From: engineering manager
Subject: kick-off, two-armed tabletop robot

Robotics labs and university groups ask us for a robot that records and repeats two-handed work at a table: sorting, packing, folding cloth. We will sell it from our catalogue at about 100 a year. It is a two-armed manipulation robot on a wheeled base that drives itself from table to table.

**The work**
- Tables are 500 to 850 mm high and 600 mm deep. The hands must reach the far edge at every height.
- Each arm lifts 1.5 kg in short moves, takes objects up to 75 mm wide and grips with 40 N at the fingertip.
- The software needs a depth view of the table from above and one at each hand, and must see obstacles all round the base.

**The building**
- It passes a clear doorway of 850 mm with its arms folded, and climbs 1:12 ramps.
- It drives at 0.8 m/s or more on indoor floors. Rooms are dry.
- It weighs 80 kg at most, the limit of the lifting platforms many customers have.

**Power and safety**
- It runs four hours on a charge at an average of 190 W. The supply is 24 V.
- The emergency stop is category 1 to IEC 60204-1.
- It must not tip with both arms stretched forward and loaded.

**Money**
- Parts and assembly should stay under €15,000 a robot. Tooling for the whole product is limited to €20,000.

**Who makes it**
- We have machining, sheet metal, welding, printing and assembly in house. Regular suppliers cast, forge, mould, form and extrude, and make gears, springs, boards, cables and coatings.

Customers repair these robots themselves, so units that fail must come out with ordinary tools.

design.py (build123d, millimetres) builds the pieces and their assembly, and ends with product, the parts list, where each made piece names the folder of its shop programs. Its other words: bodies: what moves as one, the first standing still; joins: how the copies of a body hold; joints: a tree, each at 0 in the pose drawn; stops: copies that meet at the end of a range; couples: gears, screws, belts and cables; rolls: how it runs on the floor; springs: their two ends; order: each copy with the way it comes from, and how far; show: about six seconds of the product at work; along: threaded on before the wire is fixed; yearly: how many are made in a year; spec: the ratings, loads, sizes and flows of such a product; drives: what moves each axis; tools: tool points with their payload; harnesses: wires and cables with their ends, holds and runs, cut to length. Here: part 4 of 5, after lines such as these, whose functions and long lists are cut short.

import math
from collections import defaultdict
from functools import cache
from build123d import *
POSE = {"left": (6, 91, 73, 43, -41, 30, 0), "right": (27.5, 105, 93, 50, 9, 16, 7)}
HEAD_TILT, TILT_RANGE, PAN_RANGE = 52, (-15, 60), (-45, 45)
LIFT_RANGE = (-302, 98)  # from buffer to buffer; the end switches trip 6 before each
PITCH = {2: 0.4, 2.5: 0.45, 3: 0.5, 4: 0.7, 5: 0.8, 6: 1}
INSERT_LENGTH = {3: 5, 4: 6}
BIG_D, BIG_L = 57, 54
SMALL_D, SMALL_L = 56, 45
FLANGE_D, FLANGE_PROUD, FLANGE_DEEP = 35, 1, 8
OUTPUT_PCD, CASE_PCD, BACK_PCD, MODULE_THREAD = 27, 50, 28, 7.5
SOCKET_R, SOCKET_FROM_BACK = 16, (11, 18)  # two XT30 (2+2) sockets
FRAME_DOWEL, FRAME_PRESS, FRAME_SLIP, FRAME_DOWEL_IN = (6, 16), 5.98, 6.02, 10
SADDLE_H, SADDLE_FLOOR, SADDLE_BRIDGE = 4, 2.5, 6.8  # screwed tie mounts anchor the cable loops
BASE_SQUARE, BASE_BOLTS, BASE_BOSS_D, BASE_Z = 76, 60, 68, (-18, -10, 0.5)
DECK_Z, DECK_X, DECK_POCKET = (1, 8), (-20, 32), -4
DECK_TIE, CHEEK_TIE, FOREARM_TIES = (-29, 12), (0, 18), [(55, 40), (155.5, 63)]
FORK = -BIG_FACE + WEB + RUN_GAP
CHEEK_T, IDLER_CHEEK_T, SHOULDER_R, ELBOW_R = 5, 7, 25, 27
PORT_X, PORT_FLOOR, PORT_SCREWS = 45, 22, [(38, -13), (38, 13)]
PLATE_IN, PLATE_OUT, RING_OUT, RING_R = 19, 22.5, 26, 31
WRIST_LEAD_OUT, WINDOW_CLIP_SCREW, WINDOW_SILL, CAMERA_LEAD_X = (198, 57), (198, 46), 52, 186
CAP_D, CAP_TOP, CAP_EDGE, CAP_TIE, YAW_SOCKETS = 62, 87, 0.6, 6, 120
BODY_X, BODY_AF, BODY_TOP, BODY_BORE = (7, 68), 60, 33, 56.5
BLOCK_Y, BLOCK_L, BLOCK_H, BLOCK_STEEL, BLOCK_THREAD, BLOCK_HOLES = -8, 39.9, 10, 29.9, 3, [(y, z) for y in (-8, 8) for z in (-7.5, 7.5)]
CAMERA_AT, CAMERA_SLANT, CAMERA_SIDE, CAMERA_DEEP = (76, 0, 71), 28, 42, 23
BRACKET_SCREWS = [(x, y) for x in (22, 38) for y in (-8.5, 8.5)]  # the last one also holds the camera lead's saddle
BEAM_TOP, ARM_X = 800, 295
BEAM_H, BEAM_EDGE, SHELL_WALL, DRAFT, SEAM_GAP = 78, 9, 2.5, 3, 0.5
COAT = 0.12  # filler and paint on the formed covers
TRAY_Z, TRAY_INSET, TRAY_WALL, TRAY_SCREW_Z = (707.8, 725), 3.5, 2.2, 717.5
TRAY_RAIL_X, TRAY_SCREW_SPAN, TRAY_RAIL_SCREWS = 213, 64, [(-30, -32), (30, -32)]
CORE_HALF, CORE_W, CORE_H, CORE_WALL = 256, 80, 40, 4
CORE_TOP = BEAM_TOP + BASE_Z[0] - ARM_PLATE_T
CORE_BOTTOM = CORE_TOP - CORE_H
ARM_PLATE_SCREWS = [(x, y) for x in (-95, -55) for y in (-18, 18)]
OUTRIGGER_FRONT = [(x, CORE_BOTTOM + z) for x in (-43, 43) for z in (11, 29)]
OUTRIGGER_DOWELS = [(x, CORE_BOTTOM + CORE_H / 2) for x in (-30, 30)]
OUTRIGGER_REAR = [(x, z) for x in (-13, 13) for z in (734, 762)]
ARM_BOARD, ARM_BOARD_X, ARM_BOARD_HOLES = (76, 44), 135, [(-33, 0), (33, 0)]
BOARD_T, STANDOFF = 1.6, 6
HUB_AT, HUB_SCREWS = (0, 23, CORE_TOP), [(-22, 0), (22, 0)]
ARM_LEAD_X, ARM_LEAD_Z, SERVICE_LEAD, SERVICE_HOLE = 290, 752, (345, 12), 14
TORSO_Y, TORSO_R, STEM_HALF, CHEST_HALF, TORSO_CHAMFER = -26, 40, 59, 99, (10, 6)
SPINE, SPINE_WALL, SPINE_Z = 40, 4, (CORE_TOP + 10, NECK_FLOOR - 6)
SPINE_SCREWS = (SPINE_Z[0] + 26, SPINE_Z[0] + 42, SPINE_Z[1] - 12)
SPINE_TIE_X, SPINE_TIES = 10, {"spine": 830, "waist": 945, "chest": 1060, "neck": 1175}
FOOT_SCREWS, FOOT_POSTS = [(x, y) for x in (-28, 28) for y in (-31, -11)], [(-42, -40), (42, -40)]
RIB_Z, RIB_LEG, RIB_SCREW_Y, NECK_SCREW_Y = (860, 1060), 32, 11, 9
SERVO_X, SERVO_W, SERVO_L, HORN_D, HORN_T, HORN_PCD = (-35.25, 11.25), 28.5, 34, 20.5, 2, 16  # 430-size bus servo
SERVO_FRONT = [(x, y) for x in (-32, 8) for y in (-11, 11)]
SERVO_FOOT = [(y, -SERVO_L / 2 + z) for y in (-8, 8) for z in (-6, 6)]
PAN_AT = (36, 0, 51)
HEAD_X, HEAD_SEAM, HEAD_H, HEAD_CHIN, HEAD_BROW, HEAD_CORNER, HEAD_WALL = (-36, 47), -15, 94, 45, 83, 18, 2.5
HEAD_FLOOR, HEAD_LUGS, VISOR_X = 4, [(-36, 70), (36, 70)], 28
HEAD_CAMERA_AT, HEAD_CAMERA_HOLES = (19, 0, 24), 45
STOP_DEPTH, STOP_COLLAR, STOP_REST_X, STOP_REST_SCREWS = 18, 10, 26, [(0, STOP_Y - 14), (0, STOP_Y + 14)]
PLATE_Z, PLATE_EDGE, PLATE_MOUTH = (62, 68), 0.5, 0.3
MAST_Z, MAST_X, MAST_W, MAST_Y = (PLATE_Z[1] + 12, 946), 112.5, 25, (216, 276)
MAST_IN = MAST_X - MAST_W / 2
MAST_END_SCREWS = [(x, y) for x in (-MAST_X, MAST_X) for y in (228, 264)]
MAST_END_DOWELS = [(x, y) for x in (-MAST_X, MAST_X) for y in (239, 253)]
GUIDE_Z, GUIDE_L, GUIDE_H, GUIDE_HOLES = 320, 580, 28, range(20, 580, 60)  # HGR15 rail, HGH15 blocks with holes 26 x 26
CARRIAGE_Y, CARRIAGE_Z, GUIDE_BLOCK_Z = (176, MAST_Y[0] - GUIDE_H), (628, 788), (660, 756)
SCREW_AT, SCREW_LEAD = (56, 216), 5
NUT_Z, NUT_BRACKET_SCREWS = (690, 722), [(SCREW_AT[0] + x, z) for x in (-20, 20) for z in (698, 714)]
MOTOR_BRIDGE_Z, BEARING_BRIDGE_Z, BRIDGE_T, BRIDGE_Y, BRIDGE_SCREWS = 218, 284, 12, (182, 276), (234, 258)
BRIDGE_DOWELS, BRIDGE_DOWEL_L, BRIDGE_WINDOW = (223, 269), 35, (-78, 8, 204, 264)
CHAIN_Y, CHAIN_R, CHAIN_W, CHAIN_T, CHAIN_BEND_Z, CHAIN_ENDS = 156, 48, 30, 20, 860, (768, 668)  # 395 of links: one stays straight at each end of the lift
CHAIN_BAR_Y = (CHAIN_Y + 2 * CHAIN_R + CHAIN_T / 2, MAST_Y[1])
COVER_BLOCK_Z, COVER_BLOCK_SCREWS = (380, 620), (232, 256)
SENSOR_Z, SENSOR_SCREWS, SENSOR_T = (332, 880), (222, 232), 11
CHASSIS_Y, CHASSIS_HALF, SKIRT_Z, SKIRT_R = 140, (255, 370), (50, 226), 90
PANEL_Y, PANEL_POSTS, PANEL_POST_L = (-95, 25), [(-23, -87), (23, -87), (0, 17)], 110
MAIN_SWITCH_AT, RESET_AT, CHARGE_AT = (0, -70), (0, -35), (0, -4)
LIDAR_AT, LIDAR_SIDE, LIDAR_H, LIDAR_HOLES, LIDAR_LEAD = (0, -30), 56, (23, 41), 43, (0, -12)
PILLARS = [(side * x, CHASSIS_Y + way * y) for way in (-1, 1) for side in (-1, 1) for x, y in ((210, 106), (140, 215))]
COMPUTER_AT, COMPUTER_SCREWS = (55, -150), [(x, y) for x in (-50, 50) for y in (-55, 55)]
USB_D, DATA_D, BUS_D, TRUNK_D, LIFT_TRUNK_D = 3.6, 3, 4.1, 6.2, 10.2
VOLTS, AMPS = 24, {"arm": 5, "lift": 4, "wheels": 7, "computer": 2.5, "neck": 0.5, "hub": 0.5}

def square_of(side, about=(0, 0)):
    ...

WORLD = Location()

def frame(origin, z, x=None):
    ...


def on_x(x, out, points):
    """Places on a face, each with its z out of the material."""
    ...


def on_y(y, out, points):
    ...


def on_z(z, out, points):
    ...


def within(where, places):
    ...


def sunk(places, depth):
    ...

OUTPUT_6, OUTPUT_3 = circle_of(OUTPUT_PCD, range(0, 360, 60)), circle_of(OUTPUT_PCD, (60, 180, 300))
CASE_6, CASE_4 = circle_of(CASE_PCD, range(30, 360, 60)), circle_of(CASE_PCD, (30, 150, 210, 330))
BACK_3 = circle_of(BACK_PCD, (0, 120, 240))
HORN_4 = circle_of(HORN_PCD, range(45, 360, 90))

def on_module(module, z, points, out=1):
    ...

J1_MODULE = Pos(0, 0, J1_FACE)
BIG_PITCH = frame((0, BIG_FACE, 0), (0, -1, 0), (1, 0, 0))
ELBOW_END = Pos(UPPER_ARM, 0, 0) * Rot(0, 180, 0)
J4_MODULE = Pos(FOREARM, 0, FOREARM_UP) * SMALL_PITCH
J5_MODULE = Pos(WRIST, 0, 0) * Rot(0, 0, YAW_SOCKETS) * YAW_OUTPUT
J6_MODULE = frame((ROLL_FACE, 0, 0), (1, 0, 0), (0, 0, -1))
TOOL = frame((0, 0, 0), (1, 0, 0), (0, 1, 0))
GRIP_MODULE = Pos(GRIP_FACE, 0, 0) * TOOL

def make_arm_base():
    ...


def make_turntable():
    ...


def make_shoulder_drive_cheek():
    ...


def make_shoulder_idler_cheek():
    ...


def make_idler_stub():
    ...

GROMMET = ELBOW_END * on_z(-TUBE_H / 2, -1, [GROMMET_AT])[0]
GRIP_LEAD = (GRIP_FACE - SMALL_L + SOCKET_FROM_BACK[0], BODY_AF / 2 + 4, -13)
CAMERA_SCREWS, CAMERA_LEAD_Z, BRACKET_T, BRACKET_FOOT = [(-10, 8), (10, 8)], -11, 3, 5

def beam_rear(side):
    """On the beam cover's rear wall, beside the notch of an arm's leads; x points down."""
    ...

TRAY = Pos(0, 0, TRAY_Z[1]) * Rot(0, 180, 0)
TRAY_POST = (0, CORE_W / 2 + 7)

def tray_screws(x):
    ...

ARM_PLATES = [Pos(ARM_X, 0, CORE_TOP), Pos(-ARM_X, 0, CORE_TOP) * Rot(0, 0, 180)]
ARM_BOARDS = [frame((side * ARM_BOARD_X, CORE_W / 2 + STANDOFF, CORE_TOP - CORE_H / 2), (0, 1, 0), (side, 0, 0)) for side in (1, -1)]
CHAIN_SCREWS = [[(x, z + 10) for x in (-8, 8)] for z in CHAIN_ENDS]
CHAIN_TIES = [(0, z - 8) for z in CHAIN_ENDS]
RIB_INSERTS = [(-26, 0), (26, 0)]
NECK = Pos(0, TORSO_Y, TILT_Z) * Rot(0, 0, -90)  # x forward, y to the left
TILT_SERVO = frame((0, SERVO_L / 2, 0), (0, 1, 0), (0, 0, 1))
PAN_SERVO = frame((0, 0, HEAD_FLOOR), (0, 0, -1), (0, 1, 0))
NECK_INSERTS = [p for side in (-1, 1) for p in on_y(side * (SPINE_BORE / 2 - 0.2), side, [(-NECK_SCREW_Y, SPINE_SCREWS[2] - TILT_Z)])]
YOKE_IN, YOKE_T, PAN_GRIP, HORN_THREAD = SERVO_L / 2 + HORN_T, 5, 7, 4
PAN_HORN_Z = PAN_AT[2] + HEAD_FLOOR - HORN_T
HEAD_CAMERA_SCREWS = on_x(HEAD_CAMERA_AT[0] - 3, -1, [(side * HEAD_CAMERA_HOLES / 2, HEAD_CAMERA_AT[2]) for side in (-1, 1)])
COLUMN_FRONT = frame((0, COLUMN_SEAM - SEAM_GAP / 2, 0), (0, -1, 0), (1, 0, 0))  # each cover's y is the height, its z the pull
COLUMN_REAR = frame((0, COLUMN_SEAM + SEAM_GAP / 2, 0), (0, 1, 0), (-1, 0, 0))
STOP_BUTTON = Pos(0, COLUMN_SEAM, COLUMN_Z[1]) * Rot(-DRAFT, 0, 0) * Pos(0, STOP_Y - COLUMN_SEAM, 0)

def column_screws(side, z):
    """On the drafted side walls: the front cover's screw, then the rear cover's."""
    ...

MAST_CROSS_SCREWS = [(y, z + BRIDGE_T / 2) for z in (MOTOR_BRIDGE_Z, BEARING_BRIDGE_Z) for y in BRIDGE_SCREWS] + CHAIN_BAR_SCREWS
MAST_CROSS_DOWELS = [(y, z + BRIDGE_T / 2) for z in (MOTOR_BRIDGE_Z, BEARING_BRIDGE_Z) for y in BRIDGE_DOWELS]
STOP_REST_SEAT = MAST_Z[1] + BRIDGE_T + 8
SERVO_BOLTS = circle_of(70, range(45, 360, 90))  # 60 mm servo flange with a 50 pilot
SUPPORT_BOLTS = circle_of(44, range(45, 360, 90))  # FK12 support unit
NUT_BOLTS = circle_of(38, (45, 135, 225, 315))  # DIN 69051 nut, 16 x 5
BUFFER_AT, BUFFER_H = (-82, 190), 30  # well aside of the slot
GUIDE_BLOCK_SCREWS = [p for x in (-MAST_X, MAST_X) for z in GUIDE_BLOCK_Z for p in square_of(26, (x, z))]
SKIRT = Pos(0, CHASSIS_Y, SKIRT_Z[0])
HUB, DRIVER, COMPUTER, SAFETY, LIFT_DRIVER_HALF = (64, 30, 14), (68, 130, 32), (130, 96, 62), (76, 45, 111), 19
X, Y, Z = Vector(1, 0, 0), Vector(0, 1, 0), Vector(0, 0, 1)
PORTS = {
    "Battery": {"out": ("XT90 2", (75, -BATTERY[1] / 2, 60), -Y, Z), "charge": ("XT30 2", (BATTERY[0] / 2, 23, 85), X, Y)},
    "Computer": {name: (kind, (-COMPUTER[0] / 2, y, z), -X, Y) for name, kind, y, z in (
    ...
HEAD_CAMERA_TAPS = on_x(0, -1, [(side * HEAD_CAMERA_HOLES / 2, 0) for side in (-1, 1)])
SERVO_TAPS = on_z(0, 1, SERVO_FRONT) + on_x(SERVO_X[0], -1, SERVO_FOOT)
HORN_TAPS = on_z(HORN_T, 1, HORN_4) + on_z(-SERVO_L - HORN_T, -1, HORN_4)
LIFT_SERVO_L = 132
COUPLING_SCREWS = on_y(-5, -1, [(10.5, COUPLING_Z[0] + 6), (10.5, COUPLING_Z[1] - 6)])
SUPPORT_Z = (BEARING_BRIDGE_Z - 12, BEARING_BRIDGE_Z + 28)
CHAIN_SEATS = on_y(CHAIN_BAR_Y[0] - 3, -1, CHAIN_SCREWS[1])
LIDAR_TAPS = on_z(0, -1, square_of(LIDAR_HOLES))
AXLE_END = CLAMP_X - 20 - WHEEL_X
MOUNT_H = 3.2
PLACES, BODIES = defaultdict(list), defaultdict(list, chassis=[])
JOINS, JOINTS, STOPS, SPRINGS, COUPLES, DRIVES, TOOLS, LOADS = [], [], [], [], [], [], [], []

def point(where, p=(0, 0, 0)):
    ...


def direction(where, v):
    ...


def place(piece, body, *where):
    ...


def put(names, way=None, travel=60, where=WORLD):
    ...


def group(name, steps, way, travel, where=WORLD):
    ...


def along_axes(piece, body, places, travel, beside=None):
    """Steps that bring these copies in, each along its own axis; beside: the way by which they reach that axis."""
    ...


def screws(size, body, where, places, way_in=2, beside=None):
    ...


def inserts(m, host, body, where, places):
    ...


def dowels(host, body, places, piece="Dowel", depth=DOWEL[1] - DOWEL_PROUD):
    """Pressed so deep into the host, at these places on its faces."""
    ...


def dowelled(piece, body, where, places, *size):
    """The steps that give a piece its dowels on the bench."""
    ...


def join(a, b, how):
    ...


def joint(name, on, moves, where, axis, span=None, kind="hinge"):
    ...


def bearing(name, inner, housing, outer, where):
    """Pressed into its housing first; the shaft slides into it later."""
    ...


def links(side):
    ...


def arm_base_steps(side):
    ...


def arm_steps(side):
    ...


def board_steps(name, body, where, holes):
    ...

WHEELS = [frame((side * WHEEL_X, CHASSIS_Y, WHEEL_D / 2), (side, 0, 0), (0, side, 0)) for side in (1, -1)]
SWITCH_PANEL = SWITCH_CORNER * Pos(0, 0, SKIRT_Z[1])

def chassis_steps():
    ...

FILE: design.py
def column_steps():
    body, axis = "chassis", Pos(SCREW_AT)
    joint("lift", body, "beam", Pos(MAST_X, MAST_Y[0], GUIDE_BLOCK_Z[0]), Z, LIFT_RANGE, "slide")
    STOPS.extend({"joint": "lift", "at": end, "between": ["Carriage-1", f"Buffer-{k}"]} for k, end in enumerate(LIFT_RANGE, 1))
    joint("lift screw", body, "lift screw", axis * Pos(0, 0, BEARING_BRIDGE_Z), Z)
    flange, support = axis * Pos(0, 0, MOTOR_BRIDGE_Z), axis * Pos(0, 0, BEARING_BRIDGE_Z + BRIDGE_T)
    servo = place("Lift servo", body, flange) + place("Lift servo shaft", "lift screw", flange)
    spindle = place("Ball screw", "lift screw", axis) + place("Ball nut", "beam", axis * Pos(0, 0, NUT_Z[1]))
    unit = place("Screw support", body, support) + place("Screw support sleeve", "lift screw", axis)
    coupling, head = place("Coupling", "lift screw", axis), place("Mast head", body, WORLD)
    for shaft in (servo[1:], spindle):
        join(coupling, shaft, "clamp")
    COUPLES.append({"follows": "lift screw", "drive": "lift", "ratio": -360 / SCREW_LEAD, "between": spindle, "unit": True})
    DRIVES.append({"joint": "lift", "by": servo, "rated": 720, "peak": 2100, "speed": 100, "brake": True})  # 0.64 and 1.9 Nm on a 5 mm lead, at 90%
    masts = place("Mast", body, Pos(MAST_X, 0, 0), Pos(-MAST_X, 0, 0))
    steps = [*dowelled("Mast foot", body, WORLD, on_z(MAST_Z[0], 1, MAST_END_DOWELS), "Frame dowel", FRAME_DOWEL_IN), put(masts, Z, 20), *screws("Cap M6x18", body, WORLD, on_z(PLATE_Z[1] + 6.5, -1, MAST_END_SCREWS))]
    for x in (MAST_X, -MAST_X):
        rail = frame((x, MAST_Y[0], 0), -Y, Z)
        steps += [put(place("Lift rail", body, rail * Pos(GUIDE_Z, 0, 0)) + place("Lift block", "beam", *[rail * Pos(z, 0, 0) for z in GUIDE_BLOCK_Z]), -Y, 40)]
        blocks = steps[-1]["put"][1:]
        lower, upper = (screws("Cap M4x16", body, rail, on_z(9.7, 1, [(GUIDE_Z + z, 0) for z in half]))[0] for half in (GUIDE_HOLES[:5], GUIDE_HOLES[5:]))
        steps += [lower, {**upper, "aside": {block: [0, 0, -250] for block in blocks}}]
    drive = [put(place("Motor bridge", body, Pos(0, 0, MOTOR_BRIDGE_Z))), put(servo, -Z, 40), *screws("Cap M5x16", body, flange, on_z(-8, -1, SERVO_BOLTS), LIFT_SERVO_L), put(coupling, Z, 30), *screws("Cap M3x12", "lift screw", axis, COUPLING_SCREWS, 10)]
    thrust = [put(place("Bearing bridge", body, Pos(0, 0, BEARING_BRIDGE_Z))), put(unit, Z, 40), *screws("Cap M4x20", body, support, on_z(10, 1, SUPPORT_BOLTS)), put(place("Buffer", body, Pos(*BUFFER_AT, BEARING_BRIDGE_Z + BRIDGE_T)), Z, 20)]
    nut = [put(spindle), put(place("Nut bracket", "beam", WORLD), -Z, 480), *screws("Cap M5x20", "beam", axis, on_z(NUT_Z[1] + 10, 1, NUT_BOLTS))]
    hung = on_z(MAST_Z[1], -1, [BUFFER_AT])[0]
    top = [
        put(head), put(bearing("Top bearing", "lift screw", head, body, axis * Pos(0, 0, MAST_Z[1])), -Z, 20), *dowels(head, body, on_z(MAST_Z[1], -1, MAST_END_DOWELS), "Frame dowel", FRAME_DOWEL_IN),
        put(place("Buffer spacer", body, hung), -Z, 20), put(place("Buffer", body, hung * Pos(0, 0, BUFFER_H)), -Z, 20),
    ]
    steps += [
        *group("lift drive", drive, -Y, 120), *group("lift thrust bearing", thrust, Y, 120), put(place("Chain bar", body, WORLD), Y, 30),
        *[step for s, mast in zip((1, -1), masts) for step in dowels([mast], body, on_x(s * (MAST_IN + MAST_W), s, MAST_CROSS_DOWELS), "Bridge dowel", BRIDGE_DOWEL_L)],
        *screws("Cap M5x35", body, WORLD, [p for s in (-1, 1) for p in on_x(s * (MAST_IN + MAST_W), s, MAST_CROSS_SCREWS)]),
        *group("lift screw", nut, Z, 720), *group("mast head", top, Z, 70), *screws("Cap M6x18", body, WORLD, on_z(MAST_Z[1] + BRIDGE_T - 6.5, 1, MAST_END_SCREWS)),
        put(place("End switch", body, *[Pos(MAST_IN, 0, z) for z in SENSOR_Z]), -X, 10), *screws("Cap M3x16", body, WORLD, on_x(MAST_IN - SENSOR_T, -1, [(y, z) for y in SENSOR_SCREWS for z in SENSOR_Z])),
        put(place("Carriage", "beam", WORLD), -Y, 30), *screws("Cap M4x16", "beam", WORLD, on_y(CARRIAGE_Y[0], -1, GUIDE_BLOCK_SCREWS)), *screws("Cap M5x20", "beam", WORLD, on_y(CARRIAGE_Y[0], -1, NUT_BRACKET_SCREWS)),
    ]
    for where in (Pos(-STOP_REST_X, 0, 0), Pos(STOP_REST_X, 0, 0)):
        steps += [put(place("Stop rest", body, where), Z, 20), *screws("Cap M4x16", body, where, on_z(STOP_REST_SEAT, 1, STOP_REST_SCREWS), 25)]
    for z in COVER_BLOCK_Z:
        for where in (Pos(0, 0, z), Pos(0, 0, z) * Rot(0, 180, 0)):
            block = place("Cover block", body, where)
            steps += [put(block, X, 20, where), *inserts(4, block, body, where, sunk(column_screws(1, 0), SHELL_WALL)), *screws("Cap M4x16", body, where, on_x(MAST_IN + MAST_W + 8, 1, [(y, 0) for y in COVER_BLOCK_SCREWS]))]
    return steps


def column_cover_screws(k):
    return screws("Button M4x8", "chassis", WORLD, [column_screws(side, z)[k] for side in (-1, 1) for z in COVER_BLOCK_Z])


def beam_steps():
    body = "beam"
    steps = [
        put(place("Column front", "chassis", COLUMN_FRONT), -Y, 60), *column_cover_screws(0),
        *group("outrigger", dowelled("Outrigger", body, WORLD, on_y(CORE_W / 2, -1, OUTRIGGER_DOWELS), "Frame dowel", FRAME_DOWEL_IN), -Y, 50), *screws("Cap M6x22", body, WORLD, on_y(CARRIAGE_Y[1], 1, OUTRIGGER_REAR)),
        {"put": place("Energy chain", "chassis", WORLD) + place("Chain end", body, WORLD), "path": [[0, 0, 25], [0, 200, 0]]},
        *screws("Flat M3x10", body, WORLD, on_y(CHAIN_Y + CHAIN_T / 2 - 3, -1, CHAIN_SCREWS[0]), 50, (0, 0, 240)), *screws("Flat M3x10", "chassis", WORLD, CHAIN_SEATS, 130),
        put(place("Beam core", body, WORLD), -Y, 20), *screws("Cap M6x14", body, WORLD, on_y(CORE_W / 2 - CORE_WALL, -1, OUTRIGGER_FRONT)), put(place("Arm plate", body, *ARM_PLATES), Z, 20),
        *screws("Cap M6x14", body, WORLD, [p for plate in ARM_PLATES for p in within(plate, on_z(-CORE_WALL, -1, ARM_PLATE_SCREWS))]),
        put(place("Spine foot", body, WORLD), Z, 20), *screws("Cap M4x16", body, WORLD, on_z(SPINE_Z[0], 1, FOOT_SCREWS)),
        put(place("Spine", body, WORLD), Z, 60), *screws("Button M5x12", body, WORLD, [p for s in (-1, 1) for p in on_x(s * SPINE / 2, s, [(TORSO_Y, z) for z in SPINE_SCREWS[:2]])]),
        put(place("USB hub", body, Pos(HUB_AT)), Z, 20), *screws("Cap M3x8", body, Pos(HUB_AT), on_z(-CORE_WALL, -1, HUB_SCREWS), CORE_H),
    ]
    for side, board in zip((1, -1), ARM_BOARDS):
        where = Pos(side * TRAY_RAIL_X, 0, 0)
        rail = place("Tray rail", body, where)
        steps += board_steps("Arm board", body, board, ARM_BOARD_HOLES)
        steps += [put(rail, -Z, 20), *inserts(3, rail, body, where, sunk(tray_screws(0), TRAY_WALL)), *screws("Button M4x10", body, where, on_z(CORE_BOTTOM - 6, -1, TRAY_RAIL_SCREWS))]
    return steps


TILTED = NECK * Rot(0, HEAD_TILT, 0)
HEAD = TILTED * Pos(PAN_AT)


def head_steps():
    joint("head tilt", "beam", "neck", NECK, Y, [end - HEAD_TILT for end in TILT_RANGE])
    joint("head pan", "neck", "head", HEAD, Z, PAN_RANGE)
    tilt = place("Neck servo", "beam", NECK * TILT_SERVO) + place("Neck servo horn", "neck", TILTED * TILT_SERVO)
    pan = place("Neck servo", "head", HEAD * PAN_SERVO) + place("Neck servo horn", "neck", HEAD * PAN_SERVO)
    DRIVES.extend({"joint": name, "by": by, "rated": 0.66, "peak": 3.3, "speed": 90, "brake": False} for name, by in (("head tilt", tilt), ("head pan", pan)))
    base, hood, face, visor = place("Neck base", "beam", NECK), place("Head hood", "head", HEAD), place("Head face", "head", HEAD), place("Visor", "head", HEAD * Pos(VISOR_X, 0, 0) * TOOL)
    join(visor, face, "glue")  # on double-sided tape, which peels off to reach the two screws
    neck = [put(base), *inserts(4, base, "beam", NECK, NECK_INSERTS), put(tilt, Z, 90), *screws("Cap M2.5x8", "beam", NECK * TILT_SERVO, on_x(SERVO_X[0] - 4, -1, SERVO_FOOT), 50)]
    head = [
        put(hood), *inserts(3, hood, "head", HEAD, on_x(HEAD_SEAM, -1, HEAD_LUGS) + on_x(VISOR_X - 3, 1, HEAD_LUGS)),
        put(place("Head camera", "head", HEAD * Pos(HEAD_CAMERA_AT)), X, 40, HEAD), *screws("Flat M3x8", "head", HEAD, HEAD_CAMERA_SCREWS),
        {"put": pan, "path": [direction(HEAD, Z * 3), direction(HEAD, X * -40)]}, *screws("Button M2.5x6", "head", HEAD, on_module(PAN_SERVO, HEAD_FLOOR - 1.5, SERVO_FRONT)),
        put(face, X, 30, HEAD), *screws("Flat M3x8", "head", HEAD, on_x(VISOR_X, 1, HEAD_LUGS)), put(visor, X, 30, HEAD),
        put(place("Neck yoke", "neck", TILTED), -Z, 20, HEAD), *screws("Cap M2x10", "neck", TILTED * Pos(PAN_AT[0], 0, 0), on_z(PAN_HORN_Z - PAN_GRIP, -1, HORN_4)),
    ]
    neck += [
        *group("head", head, Z, 90, HEAD), *screws("Cap M2x8", "neck", TILTED, [p for s in (-1, 1) for p in on_y(s * (YOKE_IN + YOKE_T), s, HORN_4)], 25),
    ]
    return [
        *group("neck", neck, Z, 130), *screws("Button M4x10", "beam", NECK, sunk(NECK_INSERTS, -SPINE_WALL - 0.2)),
        put(place("Head back", "head", HEAD), -X, 25, HEAD), *screws("Cap M3x8", "head", HEAD, on_x(HEAD_SEAM - 3, -1, HEAD_LUGS), 25),
    ]


def panel_steps(names, where):
    return [put(names, Z, 50, where), put(place("Panel nut", "chassis", where * Pos(0, 0, -SHELL_WALL)), -Z, 40, where)]


def cover_steps():
    seam, ribs = Pos(0, TORSO_Y, 0), [Pos(0, TORSO_Y, z) for z in RIB_Z]
    front = place("Torso front", "beam", seam)
    chest = [put(front)]
    for where in ribs:
        rib = place("Torso rib", "beam", where)
        join(rib, front, "glue")
        chest += [put(rib, Y, 60), *inserts(4, rib, "beam", where, on_y(TORSO_R - SHELL_WALL, 1, RIB_INSERTS))]
    joint("stop button", "chassis", "stop button", STOP_BUTTON, -Z, (0, 4), "slide")
    rear = [put(place("Column rear", "chassis", COLUMN_REAR)), *panel_steps(place("Stop switch", "chassis", STOP_BUTTON) + place("Stop mushroom", "stop button", STOP_BUTTON), STOP_BUTTON)]
    skirts = [{"put": place(name, "chassis", SKIRT), "path": [[0, 0, LIDAR_H[1] + 6], [0, way * 390, 0]]} for name, way in (("Skirt rear", 1), ("Skirt front", -1))]
    return [
        *group("chest", chest, -Y, 80),
        *screws("Cap M4x16", "beam", WORLD, [where * on_x(s * RIB_LEG, s, [(RIB_SCREW_Y, 0)])[0] for where in ribs for s in (-1, 1)]),
    ], [
        put(place("Torso rear", "beam", seam * Rot(0, 0, 180)), Y, 50), *screws("Button M4x8", "beam", WORLD, [p for where in ribs for p in within(where, on_y(TORSO_R + COAT, 1, RIB_INSERTS))]),
        put(place("Tray spacer", "beam", Pos(TRAY_POST)), -Z, 20), put(place("Beam tray", "beam", TRAY), -Z, 40),
        *screws("Button M3x6", "beam", WORLD, sunk(tray_screws(-TRAY_RAIL_X) + tray_screws(TRAY_RAIL_X), -COAT)), *screws("Button M4x25", "beam", WORLD, on_z(TRAY_Z[0], -1, [TRAY_POST])),
        *group("column rear", rear, Y, 110), *column_cover_screws(1),
        *skirts, *screws("Button M4x10", "chassis", WORLD, on_z(SKIRT_Z[1], 1, PILLARS[:4]), 5, (0, 0, 300)), *screws("Button M4x10", "chassis", WORLD, on_z(SKIRT_Z[1], 1, PILLARS[4:])),
    ]


def assembly_order():
    steps = chassis_steps() + beam_steps()
    for side in POSE:
        steps += arm_base_steps(side)
    steps += [*group("beam cover", [put(place("Beam cover", "beam", Pos(0, 0, BEAM_TOP - BEAM_H)))], Z, 500), *screws("Button M4x10", "beam", WORLD, on_z(BEAM_TOP, 1, FOOT_POSTS))]
    head, (chest, covers) = head_steps(), cover_steps()
    steps += chest + head
    for side in POSE:
        steps += arm_steps(side)
    return steps + covers


ORDER = assembly_order()


# ================================================================ wiring
# Battery rail, 25.6 V, 30 A fuse on 6 mm2: battery > main switch > power board J1.
#   Always on: computer with the two lidars (J6, 5 A), USB hub with the three cameras (J9, 2 A), safety relay (J7, 1 A).
# Drive rail, behind relays K1 and K2 in series; at a reset K3 charges it through 4.7 ohms (6 A at most) before K2 closes:
#   each arm (J2, J3, 10 A blade fuse) > lift trunk > arm board > J1 > J2 > J3 > J4 > J5 > J6 > gripper; each module has its driver and encoders, each arm its CAN bus
#   lift servo (J4, 10 A): its driver reads the encoder and both end switches, and lifts the brake, which falls in without power
#   wheel driver (J5, 15 A) > both hub motors with their Hall sensors, encoders and brakes, which fall in without power; lift and wheels share the third CAN bus
#   neck servos (J9, 2 A) > lift trunk, on RS-485
# Stop, category 1 of IEC 60204-1: the button's two contacts open the safety relay, which takes RUN from the computer (J8), the wheel driver (J10) and the lift servo (J11) at once.
#   Wheels and lift brake without the computer, and the arms halt and sink slowly, grippers shut, until they rest. After 5 s the two delayed contacts drop K1 and K2.
#   The computer reads the link between K1 and K2 (WATCH), enables no drive if one has welded, and parks the arms before the battery is flat. Only the reset button restarts.
# Every data pair is twisted from plug to plug, inside the sleeves too. The computer and the last unit on each CAN bus have their 120 ohms switched in.
HARNESSES, ONE_BUS = [], "both sockets are one bus"
SUPPLY, CAN, RS485 = (("+24V", "red"), ("GND", "black")), (("CANH", "yellow"), ("CANL", "green")), (("A", "white"), ("B", "blue"))


def socket(copy, by, at, out, row=None, where=WORLD, **more):
    return {"on": copy, "by": by, "at": point(where, at), "out": direction(where, out), **({"row": direction(where, row)} if row is not None else {}), **more}


def header(board, ref, **more):
    return {"board": board, "ref": ref, **more}


def hold(at, along, where=WORLD, **how):
    return {**how, "at": point(where, at), "along": direction(where, along)}


def gripped(copy, at, along, where):
    return hold(at, along, where, by=copy, after=copy)


def put_after(copy, new, steps=ORDER):
    for k, earlier in enumerate(steps):
        if copy in earlier.get("put", ()):
            steps[k + 1:k + 1] = new
            return
        put_after(copy, new, earlier.get("steps", []))


def body_of(copy):
    return next(body for body, names in BODIES.items() if copy in names)


def tie(host, at, normal, along, d, where=WORLD):
    """A tie mount stuck on the host, with a resting bundle of that diameter on it."""
    seat = where * frame(at, normal, along)
    mount = place("Tie mount", body_of(host), seat)
    join(mount, [host], "glue")
    put_after(host, [put(mount, Z, 6, seat)])
    return hold((0, 0, MOUNT_H + d / 2), X, seat, tie=mount[0])


def anchor(host, at, normal, along, d, where=WORLD, screw="Flat M3x8", wall=None, after=None):
    """A tie saddle screwed to the host, at the end of a moving loop; behind a plastic wall it has a nut."""
    seat, body = where * frame(at, normal, along), body_of(host)
    saddle = place("Tie saddle", body, seat)
    steps = [put(saddle, Z, 6, seat), *screws(screw, body, seat, [Pos(0, 0, SADDLE_FLOOR)])]
    put_after(after or host, steps + (along_axes("Nut M3", body, within(seat, on_z(-wall, -1, [(0, 0)])), 6) if wall else []))
    return hold((SADDLE_BRIDGE, 0, SADDLE_H + d / 2), X, seat, tie=saddle[0])


def pair(nets, a, b, size, amps=0.05, kind="silicone"):
    """Two wires; each end is its name and its two pins."""
    return [[net, f"{a[0]}.{u}", f"{b[0]}.{v}", f"{size} {colour} {kind}", amps] for (net, colour), u, v in zip(nets, a[1:], b[1:])]


def rail(net):
    return (net, "red"), SUPPLY[1]


def bus(a, b, amps):
    return pair(SUPPLY, (a, 2, 1), (b, 2, 1), "AWG18", amps, "PTFE flex") + pair(CAN, (a, 3, 4), (b, 3, 4), "AWG22", kind="PTFE flex twisted pair")


def usb(a, b):
    return {"kind": "slim USB 3 robot cable, black", "d": USB_D, "from": a, "to": b, "amps": 0.5}


def data_cable(nets, a, b):
    """A jacketed pair for the energy chain; each end is its name and its two pins."""
    return {"kind": "2x0.14 screened twisted pair robot cable", "d": DATA_D, "from": a[0], "to": b[0], "cores": [[net, str(u), str(v), colour, 0.05] for (net, colour), u, v in zip(nets, a[1:], b[1:])]}


def led(where, *points):
    return [point(where, p) for p in points]


def sleeved(*via, **more):
    return {"via": list(via), "cover": "sleeve", **more}


def twisted(*via):
    return {"via": list(via), "cover": "twisted"}


def tied(count, length):
    return [item for k in range(count) for item in (length, f"t{k + 1}")][1:]


def harness(name, after, ends, holds, runs, wires=(), cables=()):
    HARNESSES.append({"name": name, "after": after, "ends": ends, "holds": holds, "runs": runs, "wires": list(wires), "cables": list(cables)})


def port(unit, name, copy=1, keyed="numbered sleeves", **more):
    return socket(f"{unit}-{copy}", *PORTS[unit][name], PLACES[unit][copy - 1], keyed=keyed, **more)


SERVICE_LOOP = [(188, -10, 56), (196, 4, 46), (170, 13, 56), (112, 12, 52), (102, 8, 74), (168, 8, 84), (CAMERA_LEAD_X, -20, 84)]  # the camera lead's spare length lies in the forearm


def arm_wiring(side):
    n = list(POSE).index(side)
    f, s, one = links(side)[0], 1 - 2 * n, lambda piece: f"{piece}-{n + 1}"
    elbow, board, plate = f[2] * ELBOW_END, one("Arm board"), one("Forearm drive plate")
    cases = [f[0] * Rot(0, 0, 180) * J1_MODULE, f[2] * BIG_PITCH, elbow * BIG_PITCH, f[3] * J4_MODULE, f[4] * J5_MODULE, f[5] * J6_MODULE, f[6] * GRIP_MODULE]

    def plug(axis, k):
        copy, length = (f"Large module-{(n + 1, 2 * n + 3, 2 * n + 4)[axis - 1]}", BIG_L) if axis < 4 else (f"Small module-{4 * n + axis - 3}", SMALL_L)
        return socket(copy, "XT30 4", (SOCKET_R, 0, SOCKET_FROM_BACK[k] - length), X, Y, cases[axis - 1], keyed=ONE_BUS)

    harness(
        f"{side} arm feed", f"@{side} base", {"power": header(board, "J3"), "can": header(board, "J4"), "j1": plug(1, 0)},
        {"core": tie("Beam core-1", (s * 232, CORE_W / 2, 745), Y, X, 5)},
        [["power", 55, "core"], twisted("can", 65, "core"), sleeved("core", 80, "j1")],
        pair(SUPPLY, ("power", 2, 1), ("j1", 2, 1), "AWG16", AMPS["arm"], "PTFE flex") + pair(CAN, ("can", 1, 2), ("j1", 3, 4), "AWG22"),
    )
    harness(
        f"{side} arm trunk", f"@{side} gripper",
        {"hub": port("USB hub", side), "j1": plug(1, 1), "j2a": plug(2, 0), "j2b": plug(2, 1), "j3a": plug(3, 1), "j3b": plug(3, 0), "j4": plug(4, 1),
         "camera": port("Wrist camera", "usb", n + 1, exit=direction(f[6], Y))},
        {"plate": tie(one("Arm plate"), (s * 200, BASE_SQUARE / 2, CORE_TOP + 5), Y, X, USB_D),
         "notch": anchor("Beam cover-1", (0, 0, 0), Z, X, TRUNK_D, Pos(0, 0, BEAM_TOP - BEAM_H) * beam_rear(s), wall=SHELL_WALL + COAT),
         "deck": anchor(one("Turntable"), (*DECK_TIE, DECK_Z[1]), Z, (-0.6, -0.8, 0), TRUNK_D, f[1]), "cheek": anchor(one("Shoulder idler cheek"), (CHEEK_TIE[0], FORK + CHEEK_T, CHEEK_TIE[1]), Y, (0.8, 0, 0.6), TRUNK_D, f[1]),
         "shoulder": gripped(f"Port clip-{2 * n + 1}", (PORT_X, PORT_FLOOR + 2.5, 0), Y, f[2]), "elbow": gripped(one("Grommet"), (0, 0, 0), Z, f[2] * GROMMET),
         "low": hold((74, 4, 0), X, f[2]), "high": hold((129, 0, 6), X, elbow),
         **{name: anchor(plate, (x, -PLATE_IN, z), Y, way, TRUNK_D, f[3], "Flat M3x6") for name, way, (x, z) in zip(("rear", "front"), (X, -X), FOREARM_TIES)},
         "hand": anchor(one("Camera bracket"), (*BRACKET_SCREWS[-1], BODY_TOP + BRACKET_FOOT), Z, (-0.6, -0.8, 0), USB_D + 0.6, f[6], "Flat M3x12", after=f"@{side} camera")},
        [["hub", 150, "plate", 156, [s * (ARM_LEAD_X - 4), 60, ARM_LEAD_Z + 3], "notch"], sleeved("j1", 86, "notch"),
         sleeved("notch", 340, *led(f[0], (-100, -s * 35, -108), (-138, -s * 50, -70), (-125, -s * 25 - 20, -15), (-70, -22, 10)), "deck", 66, *led(f[1], (-24, 30, 13), (-13, 43, 13)), "cheek", 142, *led(f[1], (6, 66, 48), (10, 76, 68), (17, 50, 94)), "shoulder"),
         ["shoulder", 24, "j2a"], ["shoulder", 42, "low"], ["j2b", 50, "low"], sleeved("low", 63, "high"), ["high", 106, "j3a"], ["high", 46, "elbow"], ["j3b", 86, "elbow"],
         sleeved("elbow", 345, *led(elbow, (84, -6, -58)), *led(f[3], (-72, 16, 15), (-36, 28, 62), (4, 10, 82), (27, 0, 70)), "rear", 95, "front"), ["front", 79, "j4"],
         sleeved("front", 470, *led(f[3], *SERVICE_LOOP, (200, -58, 74), (236, -76, 46)), *led(f[4], (62, -66, 14)), "hand", 68, "camera")],
        bus("j1", "j2a", 3.5) + bus("j2b", "j3a", 2.5) + bus("j3b", "j4", 1.5), [usb("hub", "camera")],
    )
    harness(
        f"{side} wrist", f"@{side} gripper", {"j4": plug(4, 0), "j5a": plug(5, 0), "j5b": plug(5, 1), "j6": plug(6, 0)},
        {"window": gripped(one("Window clip"), (WRIST_LEAD_OUT[0], PLATE_OUT, WRIST_LEAD_OUT[1]), Y, f[3]),
         "cap": hold((CAP_D / 2 + 3.5, 0, -CAP_TIE), Z, cases[4], tie=one("Wrist cap"))},
        [["j4", 27, "window"], sleeved("window", 170, *led(f[3], (208, 60, 46)), *led(f[4], (18, 78, -8), (46, 50, 14)), "cap"), sleeved("cap", 34, "j5a"), sleeved("cap", 27, "j5b"),
         sleeved("cap", 145, *led(f[4], (45, 40, -10), (50, 25, -48)), "j6")],
        bus("j4", "j5a", 1.2) + bus("j5b", "j6", 0.8),
    )
    harness(
        f"{side} gripper lead", f"@{side} gripper", {"j6": plug(6, 1), "grip": plug(7, 0)}, {"cover": gripped(one("Plug cover"), GRIP_LEAD, Z, f[6])},
        [sleeved("j6", 140, *led(f[5], (20, -8, -50)), *led(f[6], (26, 10, -44)), "cover"), ["cover", 18, "grip"]], bus("j6", "grip", 0.4),
    )


def spine_ties(x, d, loop_from=None):
    seats = {name: ("Spine-1", (x, TORSO_Y + SPINE / 2, z), Y, -Z, d) for name, z in SPINE_TIES.items()}
    return {name: anchor(*seat, screw="Flat M3x6") if name == loop_from else tie(*seat) for name, seat in seats.items()}


def lift_wiring():
    board, sides = "Power board-1", tuple(zip(POSE, (1, -1), (1, 2)))
    ends = {"aux": header(board, "J9"), "buses": port("Computer", "buses"), "usb": port("Computer", "usb"), "uplink": port("USB hub", "uplink"), "hub": port("USB hub", "supply"),
            "tilt": port("Neck servo", "a", keyed=ONE_BUS, after="@neck")}
    holds = {"low": tie("Wheel driver-1", (-20, 45, PLATE_Z[1] + DRIVER[2]), Z, Y, LIFT_TRUNK_D), "foot": tie("Motor bridge-1", (-35, BRIDGE_WINDOW[3], MOTOR_BRIDGE_Z + 6), -Y, Z, LIFT_TRUNK_D), "bridge": tie("Bearing bridge-1", (-35, BRIDGE_WINDOW[3], BEARING_BRIDGE_Z + 6), -Y, Z, LIFT_TRUNK_D),
             "fixed": anchor("Chain bar-1", (0, CHAIN_BAR_Y[0], CHAIN_TIES[1][1]), -Y, -Z, LIFT_TRUNK_D), "moving": anchor("Outrigger-1", (0, CHAIN_Y + CHAIN_T / 2, CHAIN_TIES[0][1]), -Y, -Z, LIFT_TRUNK_D),
             "well": hold((0, 108, 738), (0, -1, 0.3)), **spine_ties(SPINE_TIE_X, 4.6)}
    runs = [sleeved("aux", 155, "low"), ["buses", 215, "low"], ["usb", 240, "low"], {"via": ["low", 275, "foot", 67, "bridge", 369, "fixed"], "cover": "braid"}, {"via": ["fixed", 464, "moving"], "chain": True}, {"via": ["moving", 65, [0, 140, 731], "well"], "cover": "braid"},
            ["well", 165, [-35, 84, 762], [-85, 58, 779], "uplink"], ["well", 140, [34, 80, 765], [62, 52, 779], "hub"], sleeved("well", 168, [8, 70, 780], [10, 40, 792], [10, 10, 792], "spine", 116, "waist", 116, "chest", 116, "neck", 70, "tilt")]
    wires = pair(rail("VNECK"), ("aux", 1, 2), ("tilt", 2, 1), "AWG24", AMPS["neck"], "PTFE flex") + pair(rail("VHUB"), ("aux", 3, 4), ("hub", 1, 2), "AWG24", AMPS["hub"], "PTFE flex")
    cables = [usb("usb", "uplink"), data_cable(RS485, ("buses", 5, 6), ("tilt", 3, 4))]
    for side, s, k in sides:
        ends |= {f"{side} out": header(board, f"J{k + 1}", keyed="numbered sleeves"), f"{side} power": header(f"Arm board-{k}", "J1"), f"{side} can": header(f"Arm board-{k}", "J2")}
        holds[side] = hold((s * 45, 70, 752), (s, -0.5, 0))
        runs += [[f"{side} out", 80, "low"], ["well", 66, side, 52, f"{side} power"], [side, 60, f"{side} can"]]
        wires += pair(rail(f"V{side.upper()}>+24V"), (f"{side} out", 2, 1), (f"{side} power", 2, 1), "AWG16", AMPS["arm"], "PTFE flex")
        cables.append(data_cable(CAN, ("buses", 2 * k - 1, 2 * k), (f"{side} can", 1, 2)))
    harness("lift trunk", "Arm board-2", ends, holds, runs, wires, cables)

def head_wiring():
    def on_pan_servo(x, d):
        return tie("Neck servo-2", (x, -SERVO_W / 2, -28), -Y, Z, d, HEAD * PAN_SERVO)

    harness(
        "head camera", "@neck", {"hub": port("USB hub", "head"), "camera": port("Head camera", "usb")}, {**spine_ties(-SPINE_TIE_X, USB_D, "neck"), "head": on_pan_servo(5, USB_D)},
        [["hub", 128, [-68, 0, 782], [-40, -2, 791], "spine", 116, "waist", 116, "chest", 109, "neck", 240, *led(NECK, (-26, 0, -20), (-22, 4, 12)), *led(TILTED, (-12, 5, 26)), "head", 90, *led(HEAD, (-20, 20, 56), (-20, 36, 34)), "camera"]],
        cables=[usb("hub", "camera")],
    )
    harness(
        "neck link", "@neck", {"tilt": port("Neck servo", "b", keyed=ONE_BUS), "pan": port("Neck servo", "b", 2, ONE_BUS)},
        {"servo": tie("Neck servo-1", (2, -SERVO_W / 2, -25), -Y, X, 3.3, NECK * TILT_SERVO), "head": on_pan_servo(-5, 3.3)},
        [["tilt", 30, "servo"], sleeved("servo", 135, *led(TILTED, (-10, -6, 28)), "head"), ["head", 36, "pan"]],
        pair(rail("VNECK"), ("tilt", 2, 1), ("pan", 2, 1), "AWG26", AMPS["neck"] / 2) + pair(RS485, ("tilt", 3, 4), ("pan", 3, 4), "AWG26", kind="silicone twisted pair"),
    )
    harness(
        "service lead", "USB hub-1", {"hub": port("USB hub", "service"), "free": {"by": "open", "body": "beam", "at": [358, 34, TRAY_Z[0] - 55], "out": [0, 0, 1]}},
        {"core": tie("Beam core-1", (120, -5, CORE_TOP), Z, (1, -0.6, 0), USB_D), "front": tie("Arm plate-1", (250, -BASE_SQUARE / 2, CORE_TOP + 5), -Y, X, USB_D),
         "end": tie("Arm plate-1", (ARM_X + BASE_SQUARE / 2, -12, CORE_TOP + 5), X, Y, USB_D)},
        [["hub", 75, "core", 142, [190, -44, 777], "front", 118, [332, -42, 777], "end"], sleeved("end", 145, [*SERVICE_LEAD, TRAY_Z[1]], [*SERVICE_LEAD, TRAY_Z[0]], "free")], cables=[usb("hub", "free")],
    )


def chassis_wiring():
    board, panel, deck, total = "Power board-1", "@switch panel", PLATE_Z[1], sum(AMPS.values()) + AMPS["arm"]
    out = MAST_X + MAST_W / 2
    harness(
        "battery", panel,
        {"battery": port("Battery", "out"), "switch": socket("Main switch-1", "screw", (*MAIN_SWITCH_AT, -34), -Z, X, SWITCH_PANEL, pitch=12), "board": header(board, "J1")},
        {"mast": tie("Mast-1", (out, 228, 135), X, Y, 11), "fork": hold((out + 9, 255, 135), Y), "deck": tie("Chassis plate-1", (72, 140, deck), Z, Y, 11)},
        [["battery", 100, [122, 290, 132], "fork", 28, "mast", 135, "deck", 106, "board"], ["fork", 165, "switch"]],
        [["+24V", "battery.2", "switch.1", "6 mm2 red silicone", total], ["VBAT", "switch.2", "board.2", "6 mm2 red silicone", total], ["GND", "battery.1", "board.1", "6 mm2 black silicone", total]],
    )
    harness("charge", panel, {"battery": port("Battery", "charge"), "socket": socket("Charge socket-1", "solder", (*CHARGE_AT, -24), -Z, Y, SWITCH_PANEL, pitch=7)}, {},
            [["battery", 120, "socket"]], pair(SUPPLY, ("socket", 1, 2), ("battery", 2, 1), "AWG16", 8))
    harness("computer supply", board, {"board": header(board, "J6"), "computer": port("Computer", "supply")}, {}, [["board", 80, "computer"]], pair(rail("VPC"), ("board", 1, 2), ("computer", 1, 2), "AWG20", AMPS["computer"]))
    harness("lift supply", board, {"board": header(board, "J4", keyed="numbered sleeves"), "servo": port("Lift servo", "supply")}, {"foot": tie("Mast foot-1", (-25, 225, MAST_Z[0]), Z, Y, 5)},
            [["board", 270, [-3, 45, 112], [-3, 135, 112], "foot", 110, "servo"]], pair(rail("VLIFT"), ("board", 2, 1), ("servo", 2, 1), "AWG16", AMPS["lift"]))
    harness("wheel supply", board, {"board": header(board, "J5"), "driver": port("Wheel driver", "supply")}, {}, [["board", 85, "driver"]], pair(rail("VWHEEL"), ("board", 2, 1), ("driver", 2, 1), "AWG14", AMPS["wheels"]))
    harness("lift CAN", board, {"computer": port("Computer", "can"), "servo": port("Lift servo", "can in")},
            {"driver": tie("Wheel driver-1", (-30, 100, deck + DRIVER[2]), Z, Y, 2.8), "foot": tie("Mast foot-1", (-42, 225, MAST_Z[0]), Z, Y, 2.8)},
            [twisted("computer", 255, "driver", 140, "foot", 105, "servo")], pair(CAN, ("computer", 1, 2), ("servo", 1, 2), "AWG24"))
    harness("wheel CAN", board, {"servo": port("Lift servo", "can out"), "driver": port("Wheel driver", "can")}, {}, [twisted("servo", 80, "driver")], pair(CAN, ("servo", 1, 2), ("driver", 1, 2), "AWG24"))
    cores = [("+5V", "red", 0.1), ("GND", "black", 0.1), ("A", "white", 0.02), ("B", "grey", 0.02), ("Z", "brown", 0.02),
             ("HALL_U", "yellow", 0.02), ("HALL_V", "green", 0.02), ("HALL_W", "blue", 0.02), ("BRAKE", "pink", 0.4), ("BRAKE_RETURN", "violet", 0.4)]
    for k, side in enumerate(POSE, 1):
        motor = lambda y: socket(f"Wheel axle-{k}", "lead", ((3 - 2 * k) * y, 0, AXLE_END), -Z, Y, WHEELS[k - 1])
        harness(f"{side} wheel phases", "Wheel driver-1", {"motor": motor(-3.2), "driver": port("Wheel driver", f"{side} phases")}, {}, [sleeved("motor", 135, [(3 - 2 * k) * 92, 96, 98], "driver")],  # it arches over the battery lead
                [[net, f"motor.{pin}", f"driver.{pin}", f"AWG14 {colour} PTFE flex", 6.5] for pin, (net, colour) in enumerate((("U", "yellow"), ("V", "green"), ("W", "blue")), 1)])
        harness(f"{side} wheel signals", "Wheel driver-1", {"motor": motor(3.2), "driver": port("Wheel driver", f"{side} signals")}, {}, [["motor", 120, "driver"]],
                cables=[{"kind": "10x0.14 screened robot cable", "d": 6, "from": "motor", "to": "driver", "cores": [[net, str(pin), str(pin), colour, amps] for pin, (net, colour, amps) in enumerate(cores, 1)]}])
    harness("rear lidar", "@lidar 1", {"computer": port("Computer", "lidar 1"), "lidar": port("Lidar", "usb")},
            {"deck": tie("Chassis plate-1", (-110, -40, deck), Z, Y, USB_D), "mast": tie("Mast-2", (-out, 246, 135), -X, Y, USB_D)},
            [["computer", 165, "deck", 315, [-112, 130, 130], "mast", 215, "lidar"]], cables=[usb("computer", "lidar")])
    harness("front lidar", "@lidar 2", {"computer": port("Computer", "lidar 2"), "lidar": port("Lidar", "usb", 2)}, {"case": tie("Computer-1", (70, COMPUTER_AT[1] - COMPUTER[1] / 2, 115), -Y, X, USB_D)},
            [["computer", 205, [-60, -190, 135], "case", 245, "lidar"]], cables=[usb("computer", "lidar")])
    switches = {name: socket(f"End switch-{k + 1}", "lead", (MAST_IN - SENSOR_T / 2, SENSOR_SCREWS[1] + 5, SENSOR_Z[k]), Y, Z) for k, name in enumerate(("lower", "upper"))}
    harness(
        "end switches", board, {**switches, "servo": port("Lift servo", "limits")}, {f"t{k}": tie("Mast-1", (MAST_IN, 256, z), -X, Z, 3) for k, z in enumerate((850, 730, 610, 490, 370, 175), 1)},
        [sleeved("upper", 42, *tied(5, 122), 222, [92, 284, BEARING_BRIDGE_Z], [92, 284, MOTOR_BRIDGE_Z], "t6", 130, "servo"), sleeved("lower", 200, [92, 284, BEARING_BRIDGE_Z], [92, 284, MOTOR_BRIDGE_Z], "t6")],
        [[net, f"{name}.{pin}", f"servo.{3 * k + pin}", f"AWG26 {colour}", 0.02] for k, name in enumerate(switches) for pin, (net, colour) in enumerate((("+24V", "brown"), (name.upper(), "black"), ("GND", "blue")), 1)],
    )


def stop_wiring():
    board, relay = "Power board-1", "Safety relay"

    def straight(a, b, *nets):
        return [[net, f"{a}.{pin}", f"{b}.{pin}", f"AWG22 {colour} PTFE flex", 0.2] for pin, (net, colour) in enumerate(nets, 1)]

    run, ground = ("RUN", "white"), SUPPLY[1]
    harness(
        "stop", board, {"relay": port(relay, "stop"), "stop": socket("Stop switch-1", "JST XH 4", (0, 10.5, 3 - STOP_DEPTH), Y, X, STOP_BUTTON)},
        {f"t{k}": tie("Mast-1", (MAST_X, MAST_Y[1], z), Y, Z, 3) for k, z in enumerate(range(250, 940, 133), 1)},
        [twisted("relay", 125, [150, 290, 205], *tied(6, 135), 230, "stop")], straight("relay", "stop", ("T11", "orange"), ("T12", "violet"), ("T21", "brown"), ("T22", "grey")),
    )
    harness("reset", "@switch panel", {"relay": port(relay, "reset"), "button": socket("Reset button-1", "solder", (*RESET_AT, -26), -Z, X, SWITCH_PANEL, pitch=6)}, {},
            [twisted("relay", 150, "button")], straight("relay", "button", ("T31", "blue"), ("T32", "orange")))
    harness("relay coils", board, {"relay": port(relay, "board"), "board": header(board, "J7")}, {"mast": tie("Mast-1", (MAST_X + MAST_W / 2, 235, 170), X, Y, 3.7)},
            [sleeved("relay", 90, "mast", 295, "board")], straight("relay", "board", ("VSAFE", "red"), ground, ("COIL1", "orange"), ("COIL2", "violet"), run))
    harness("stop signal", board, {"board": header(board, "J8"), "computer": port("Computer", "inputs")}, {}, [twisted("board", 70, "computer")], straight("board", "computer", run, ground, ("WATCH", "grey")))
    harness("wheel stop", board, {"board": header(board, "J10"), "driver": port("Wheel driver", "stop")}, {}, [twisted("board", 125, "driver")], straight("board", "driver", run, ground))
    harness("lift stop", board, {"board": header(board, "J11"), "servo": port("Lift servo", "stop")}, {"driver": tie("Wheel driver-1", (29, 105, PLATE_Z[1] + DRIVER[2]), Z, Y, 3.2)},
            [twisted("board", 125, "driver", 100, "servo")], straight("board", "servo", run, ground))


chassis_wiring()
stop_wiring()
lift_wiring()
head_wiring()
for arm in POSE:
    arm_wiring(arm)

# ================================================================ list of pieces
BLACK, NIGHT, BRIGHT = "#1c1d21 anodised aluminium", "#272b3a anodised aluminium", "aluminium"
SILVER, TORSO_BLUE, HEAD_GREY, NYLON = "#b3b5b1 paint", "#262b40 paint", "#70737b paint", "#202125 plastic"
ALU = "aluminium 6061-T6"


def made(material, finish, *names):
    return {name: {"folder": name.lower().replace(" ", "_"), "material": material, "finish": finish} for name in names}


def threads(places, m, depth, male=False):
    return [{"male": male, "d": m, "pitch": PITCH.get(m, 1), "from": point(p), "to": point(p, (0, 0, -depth))} for p in places]


def bought(name, finish, grams, material="steel", tapped_holes=None):
    return {"bought": name, "finish": finish, "grams": grams, "material": material, **({"threads": tapped_holes} if tapped_holes else {})}


def case_threads(length):
    return threads(on_z(0, 1, CASE_6) + on_z(-length, -1, BACK_3), 3, MODULE_THREAD)


LARGE = "joint actuator 4340: brushless motor, 40:1 planetary gearbox, two encoders, CAN driver, 24 V, 9 / 27 Nm"
SMALL = "joint actuator 4310: brushless motor, 10:1 planetary gearbox, two encoders, CAN driver, 24 V, 3 / 7 Nm"
BUS_SERVO, LIFT_SERVO = "bus servo XH430-V350 with idler, 24 V, RS-485", "integrated servo motor 24 V 200 W, 60 flange, brake, absolute encoder, stop input, CAN"
HUB_MOTOR, CASTER = "hub servo motor 6.5 inch, 24 V 150 W, Hall sensors, encoder, spring-applied brake 8 Nm, polyurethane tyre", "swivel caster, 75 mm wheel, 100 high, 60 x 60 plate"
SPINDLE, SUPPORT, STOP = "ball screw 1605 with flanged nut, machined ends", "fixed bearing unit FK12 with lock nut", "emergency stop switch 22 mm, short body 18 deep, 2 NC, latching, with socket"
OUTPUT_THREADS, BARREL = threads(on_z(FLANGE_PROUD, 1, OUTPUT_6), 3, MODULE_THREAD), threads([WORLD], 22, 14, male=True)
CHAIN, FINGER_GUIDE = "energy chain 14 x 24, R48, with end brackets", "linear guide MGN9H, 95 long, with stopper pins"
LOCK_NUT = [Pos(0, 0, SUPPORT_Z[0] + 10)]
STANDARD = {"Cap": "ISO4762", "Button": "ISO7380", "Flat": "ISO10642"}
PIECES = {
    **made(ALU, BLACK, "Arm base", "Turntable", "Shoulder drive cheek", "Shoulder idler cheek", "Idler stub", "Motor seat", "Elbow drive cheek", "Elbow idler cheek", "Wrist drive cheek", "Wrist idler cheek"),
    **made(ALU, BLACK, "Wrist shelf", "Wrist cap", "Roll bracket", "Gripper adapter", "Gripper body", "Outrigger", "Carriage", "Mast", "Chain bar"),
    **made(ALU, BRIGHT, "Forearm drive plate", "Forearm idler plate", "Forearm spacer", "Rail plate", "Finger carrier", "Arm plate", "Spine foot", "Mast foot", "Mast head", "Motor bridge", "Bearing bridge", "Nut bracket", "Axle clamp", "Pillar"),
    **made(ALU, BRIGHT, "Swing arm", "Pivot block", "Spring housing", "Caster bracket"), **made("aluminium 5052-H32", BLACK, "Switch panel", "Lidar panel"), **made("spring steel", "steel", "Wheel spring"),
    **made("aluminium 6063-T6", NIGHT, "Upper arm tube"), **made("aluminium 6063-T6", BRIGHT, "Beam core", "Spine"),
    **made("stainless steel 420", "stainless steel", "Pinion", "Rack"), **made("mild steel S235", "black paint", "Chassis plate"),
    **made("PA12", NYLON, "Port clip", "Window clip", "Stop rest", "Plug cover", "Roll cover", "Finger", "Camera bracket", "Tray rail", "Torso rib", "Neck base", "Neck yoke", "Cover block"),
    **made("PA12", "#b9bcb8 paint", "Forearm cover"), **made("PA12", HEAD_GREY, "Head hood", "Head back"), **made("PA12", "#30333f paint", "Head face"),
    **made("ABS", SILVER, "Beam cover", "Column front", "Column rear", "Skirt front", "Skirt rear"), **made("ABS", "#55575a paint", "Beam tray"), **made("ABS", TORSO_BLUE, "Torso front", "Torso rear"),
    **made("PC", "#101116 plastic", "Visor"), **made("rubber NBR", "#8c8e92 rubber", "Finger pad"), **made("FR4", "green", "Arm board", "Power board"),
    "Large module": bought(LARGE, BLACK, 339, "aluminium", case_threads(BIG_L)), "Large module output": bought(LARGE, "steel", 30, "steel", OUTPUT_THREADS), "Large module lamp": bought(LARGE, "#46f0a8 plastic", 1, "PC"),
    "Small module": bought(SMALL, BLACK, 270, "aluminium", case_threads(SMALL_L)), "Small module output": bought(SMALL, "steel", 30, "steel", OUTPUT_THREADS), "Small module lamp": bought(SMALL, "#46f0a8 plastic", 0.2, "PC"),
    **{f"{name} {ring} ring": {"bought": size} for name, size in (("Idler", "BEARING 6803"), ("Top bearing", "BEARING 6000")) for ring in ("inner", "outer")},
    **{f"Slew {ring} ring": bought("thin-section ball bearing 6710 ZZ, 50 x 62 x 6", "steel", 17) for ring in ("inner", "outer")},
    "Finger rail": bought(FINGER_GUIDE, "stainless steel", 36), "Finger block": bought(FINGER_GUIDE, "stainless steel", 26, "steel", threads(on_z(BLOCK_H, 1, BLOCK_HOLES), 3, BLOCK_THREAD)),
    "Lift rail": bought("linear guide HGH15CA, 580 long, two blocks", "steel", 840), "Lift block": bought("linear guide HGH15CA, 580 long, two blocks", "steel", 180, "steel", threads(on_z(GUIDE_H, 1, square_of(26)), 4, 5)),
    "Wrist camera": bought("depth camera 42 x 42 x 23 with USB lead, 5 V 1.5 W", "#2a2b2f plastic", 60, "aluminium", threads(on_x(-CAMERA_DEEP / 2, -1, CAMERA_SCREWS), 3, 6)),
    "Head camera": bought("depth camera 90 x 25 x 25, USB-C, 5 V 2.5 W", "#0c0c0e plastic", 75, "aluminium", threads(HEAD_CAMERA_TAPS, 3, 6)),
    "Neck servo": bought(BUS_SERVO, "black plastic", 74, "aluminium", threads(SERVO_TAPS, 2.5, 5)), "Neck servo horn": bought(BUS_SERVO, "aluminium", 12, "steel", threads(HORN_TAPS, 2, HORN_THREAD)),
    "Lift servo": bought(LIFT_SERVO, "black paint", 1540, "aluminium"), "Lift servo shaft": bought(LIFT_SERVO, "steel", 60), "Coupling": bought("clamping jaw coupling 30 x 35, bores 14 and 10", "aluminium", 50, "aluminium", threads(sunk(COUPLING_SCREWS, 5.5), 3, 9)),
    "Ball screw": bought(SPINDLE, "steel", 980, "steel", threads(LOCK_NUT, 12, 10, male=True)), "Ball nut": bought(SPINDLE, "steel", 190), "Screw support": bought(SUPPORT, "blackened steel", 190), "Screw support sleeve": bought(SUPPORT, "steel", 60, "steel", threads(LOCK_NUT, 12, 10)),
    "Buffer": bought("rubber buffer 20 x 30 with M6 stud", "black rubber", 20, "rubber", threads([WORLD], 6, 10, male=True)), "End switch": bought("inductive proximity sensor 24 V, NC, 4 mm range, with lead", "black plastic", 15, "PBT"),
    "Energy chain": bought(CHAIN, "#0e0e10 plastic", 140, "PA6"), "Chain end": bought(CHAIN, "#0e0e10 plastic", 5, "PA6"),
    "Stop switch": bought(STOP, "#e4e4e0 plastic", 30, "PA6", BARREL), "Stop mushroom": bought(STOP, "#c8182c plastic", 10, "PA6"), "Panel nut": bought("panel nut M22 x 1", "black plastic", 2, "PA6", threads([WORLD], 22, 5)),
    "Main switch": bought("battery isolator switch with key, 22 mm neck, 48 V 50 A", "black plastic", 80, "PA6", threads([Pos(0, 0, 12)], 22, 14, male=True)), "Reset button": bought("push button 22 mm, 1 NO, 24 V 2 A", "#2860b8 plastic", 20, "PA6", BARREL),
    "Charge socket": bought("charging socket 22 mm, 2 poles, 10 A", "black plastic", 20, "PA6", BARREL),
    "Battery": bought("LiFePO4 battery pack 25.6 V 40 Ah with protection, thermistor, 30 A fuse and 10 A charge fuse", "#2b4a78 paint", 9600, "steel"),
    "Wheel driver": bought("two-channel hub motor driver 24 V 2 x 15 A (30 A peak), brake outputs, stop input, CAN", "black paint", 400, "aluminium"), "Computer": bought("embedded computer 24 V 60 W, 3 x CAN, RS-485, 3 x USB 3, digital and analogue input, Wi-Fi", "#3a3c40 paint", 1100, "aluminium"),
    "USB hub": bought("powered USB 3 hub, 4 x USB-C, 24 V input", "black paint", 45, "aluminium", threads(on_z(0, -1, HUB_SCREWS), 3, 5)),
    "Safety relay": bought("safety relay 24 V, two channels, manual reset, 1 NO at once and 2 NO with 5 s off-delay", "#e0b81c plastic", 450, "PA6"),
    "Lidar": bought("360 degree laser scanner 56 x 56 x 41, 12 m, USB-C, 5 V 1.5 W", "black plastic", 110, "PC", threads(LIDAR_TAPS, 2.5, 4)),
    "Panel post": bought("hexagon standoff M5 x 110, male and female", "zinc steel", 46, "steel", threads([WORLD], 5, 8, male=True) + threads([Pos(0, 0, PANEL_POST_L)], 5, 8)),
    "Frame dowel": {"bought": "ISO2338 6x16"}, "Bridge dowel": {"bought": "ISO2338 6x35"}, "Nut M3": {"bought": "ISO4032 M3"},
    "Tie saddle": bought("cable tie saddle 14.5 x 8, with a tab for a countersunk M3 screw", "black plastic", 0.3, "PA6"),
    "Wheel axle": bought(HUB_MOTOR, "steel", 1650), "Wheel": bought(HUB_MOTOR, "#26272a plastic", 1500, "aluminium"),
    "Caster plate": bought(CASTER, "zinc steel", 100), "Caster fork": bought(CASTER, "zinc steel", 120), "Caster wheel": bought(CASTER, "grey plastic", 80, "PA6"),
    "Standoff": bought("hexagon standoff M3 x 6, male and female", "brass", 1.3, "brass", threads([WORLD], 3, 5, male=True) + threads([Pos(0, 0, STANDOFF)], 3, 5)),
    "Buffer spacer": bought("hexagon standoff M6 x 30, male and female", "zinc steel", 20, "steel", threads([WORLD], 6, 12, male=True) + threads([Pos(0, 0, BUFFER_H)], 6, 12)),
    "Dowel": {"bought": "ISO2338 3x10"}, "Swing pin": {"bought": "ISO2338 6x36"}, "Swing bush": bought("polymer plain bearing 6 x 8 x 10", "grey plastic", 0.3, "POM"),
    "Diamond pin": bought("diamond locating pin 3 x 10, head 4.5 long, hardened and ground", "steel", 0.5),
    "Grommet": bought("split cable grommet for a 22 mm hole", "black rubber", 2, "rubber"),
    "Tray spacer": bought("spacer sleeve 4.3 x 10 x 16", "black plastic", 1, "PA6"), "Tie mount": bought("self-adhesive cable tie mount 9 x 7", "black plastic", 0.2, "PA6"),
    **{f"Insert M{m}": {"bought": f"INSERT M{m}x{length}"} for m, length in INSERT_LENGTH.items()},
    **{name: {"bought": f"{STANDARD[name.split()[0]]} {name.split()[2]}", "finish": "blackened steel"} for name in PLACES if name.split()[0] in STANDARD},
}


def copies(name, piece):
    return [where * piece for where in PLACES[name]]


if __name__ == "__main__":
    assembly = Compound(children=[
        *copies("Arm base", make_arm_base()),  # Arm base
        *copies("Turntable", make_turntable()),  # Turntable
        *copies("Shoulder drive cheek", make_shoulder_drive_cheek()),  # Shoulder drive cheek
        *copies("Shoulder idler cheek", make_shoulder_idler_cheek()),  # Shoulder idler cheek
        *copies("Idler stub", make_idler_stub()),  # Idler stub
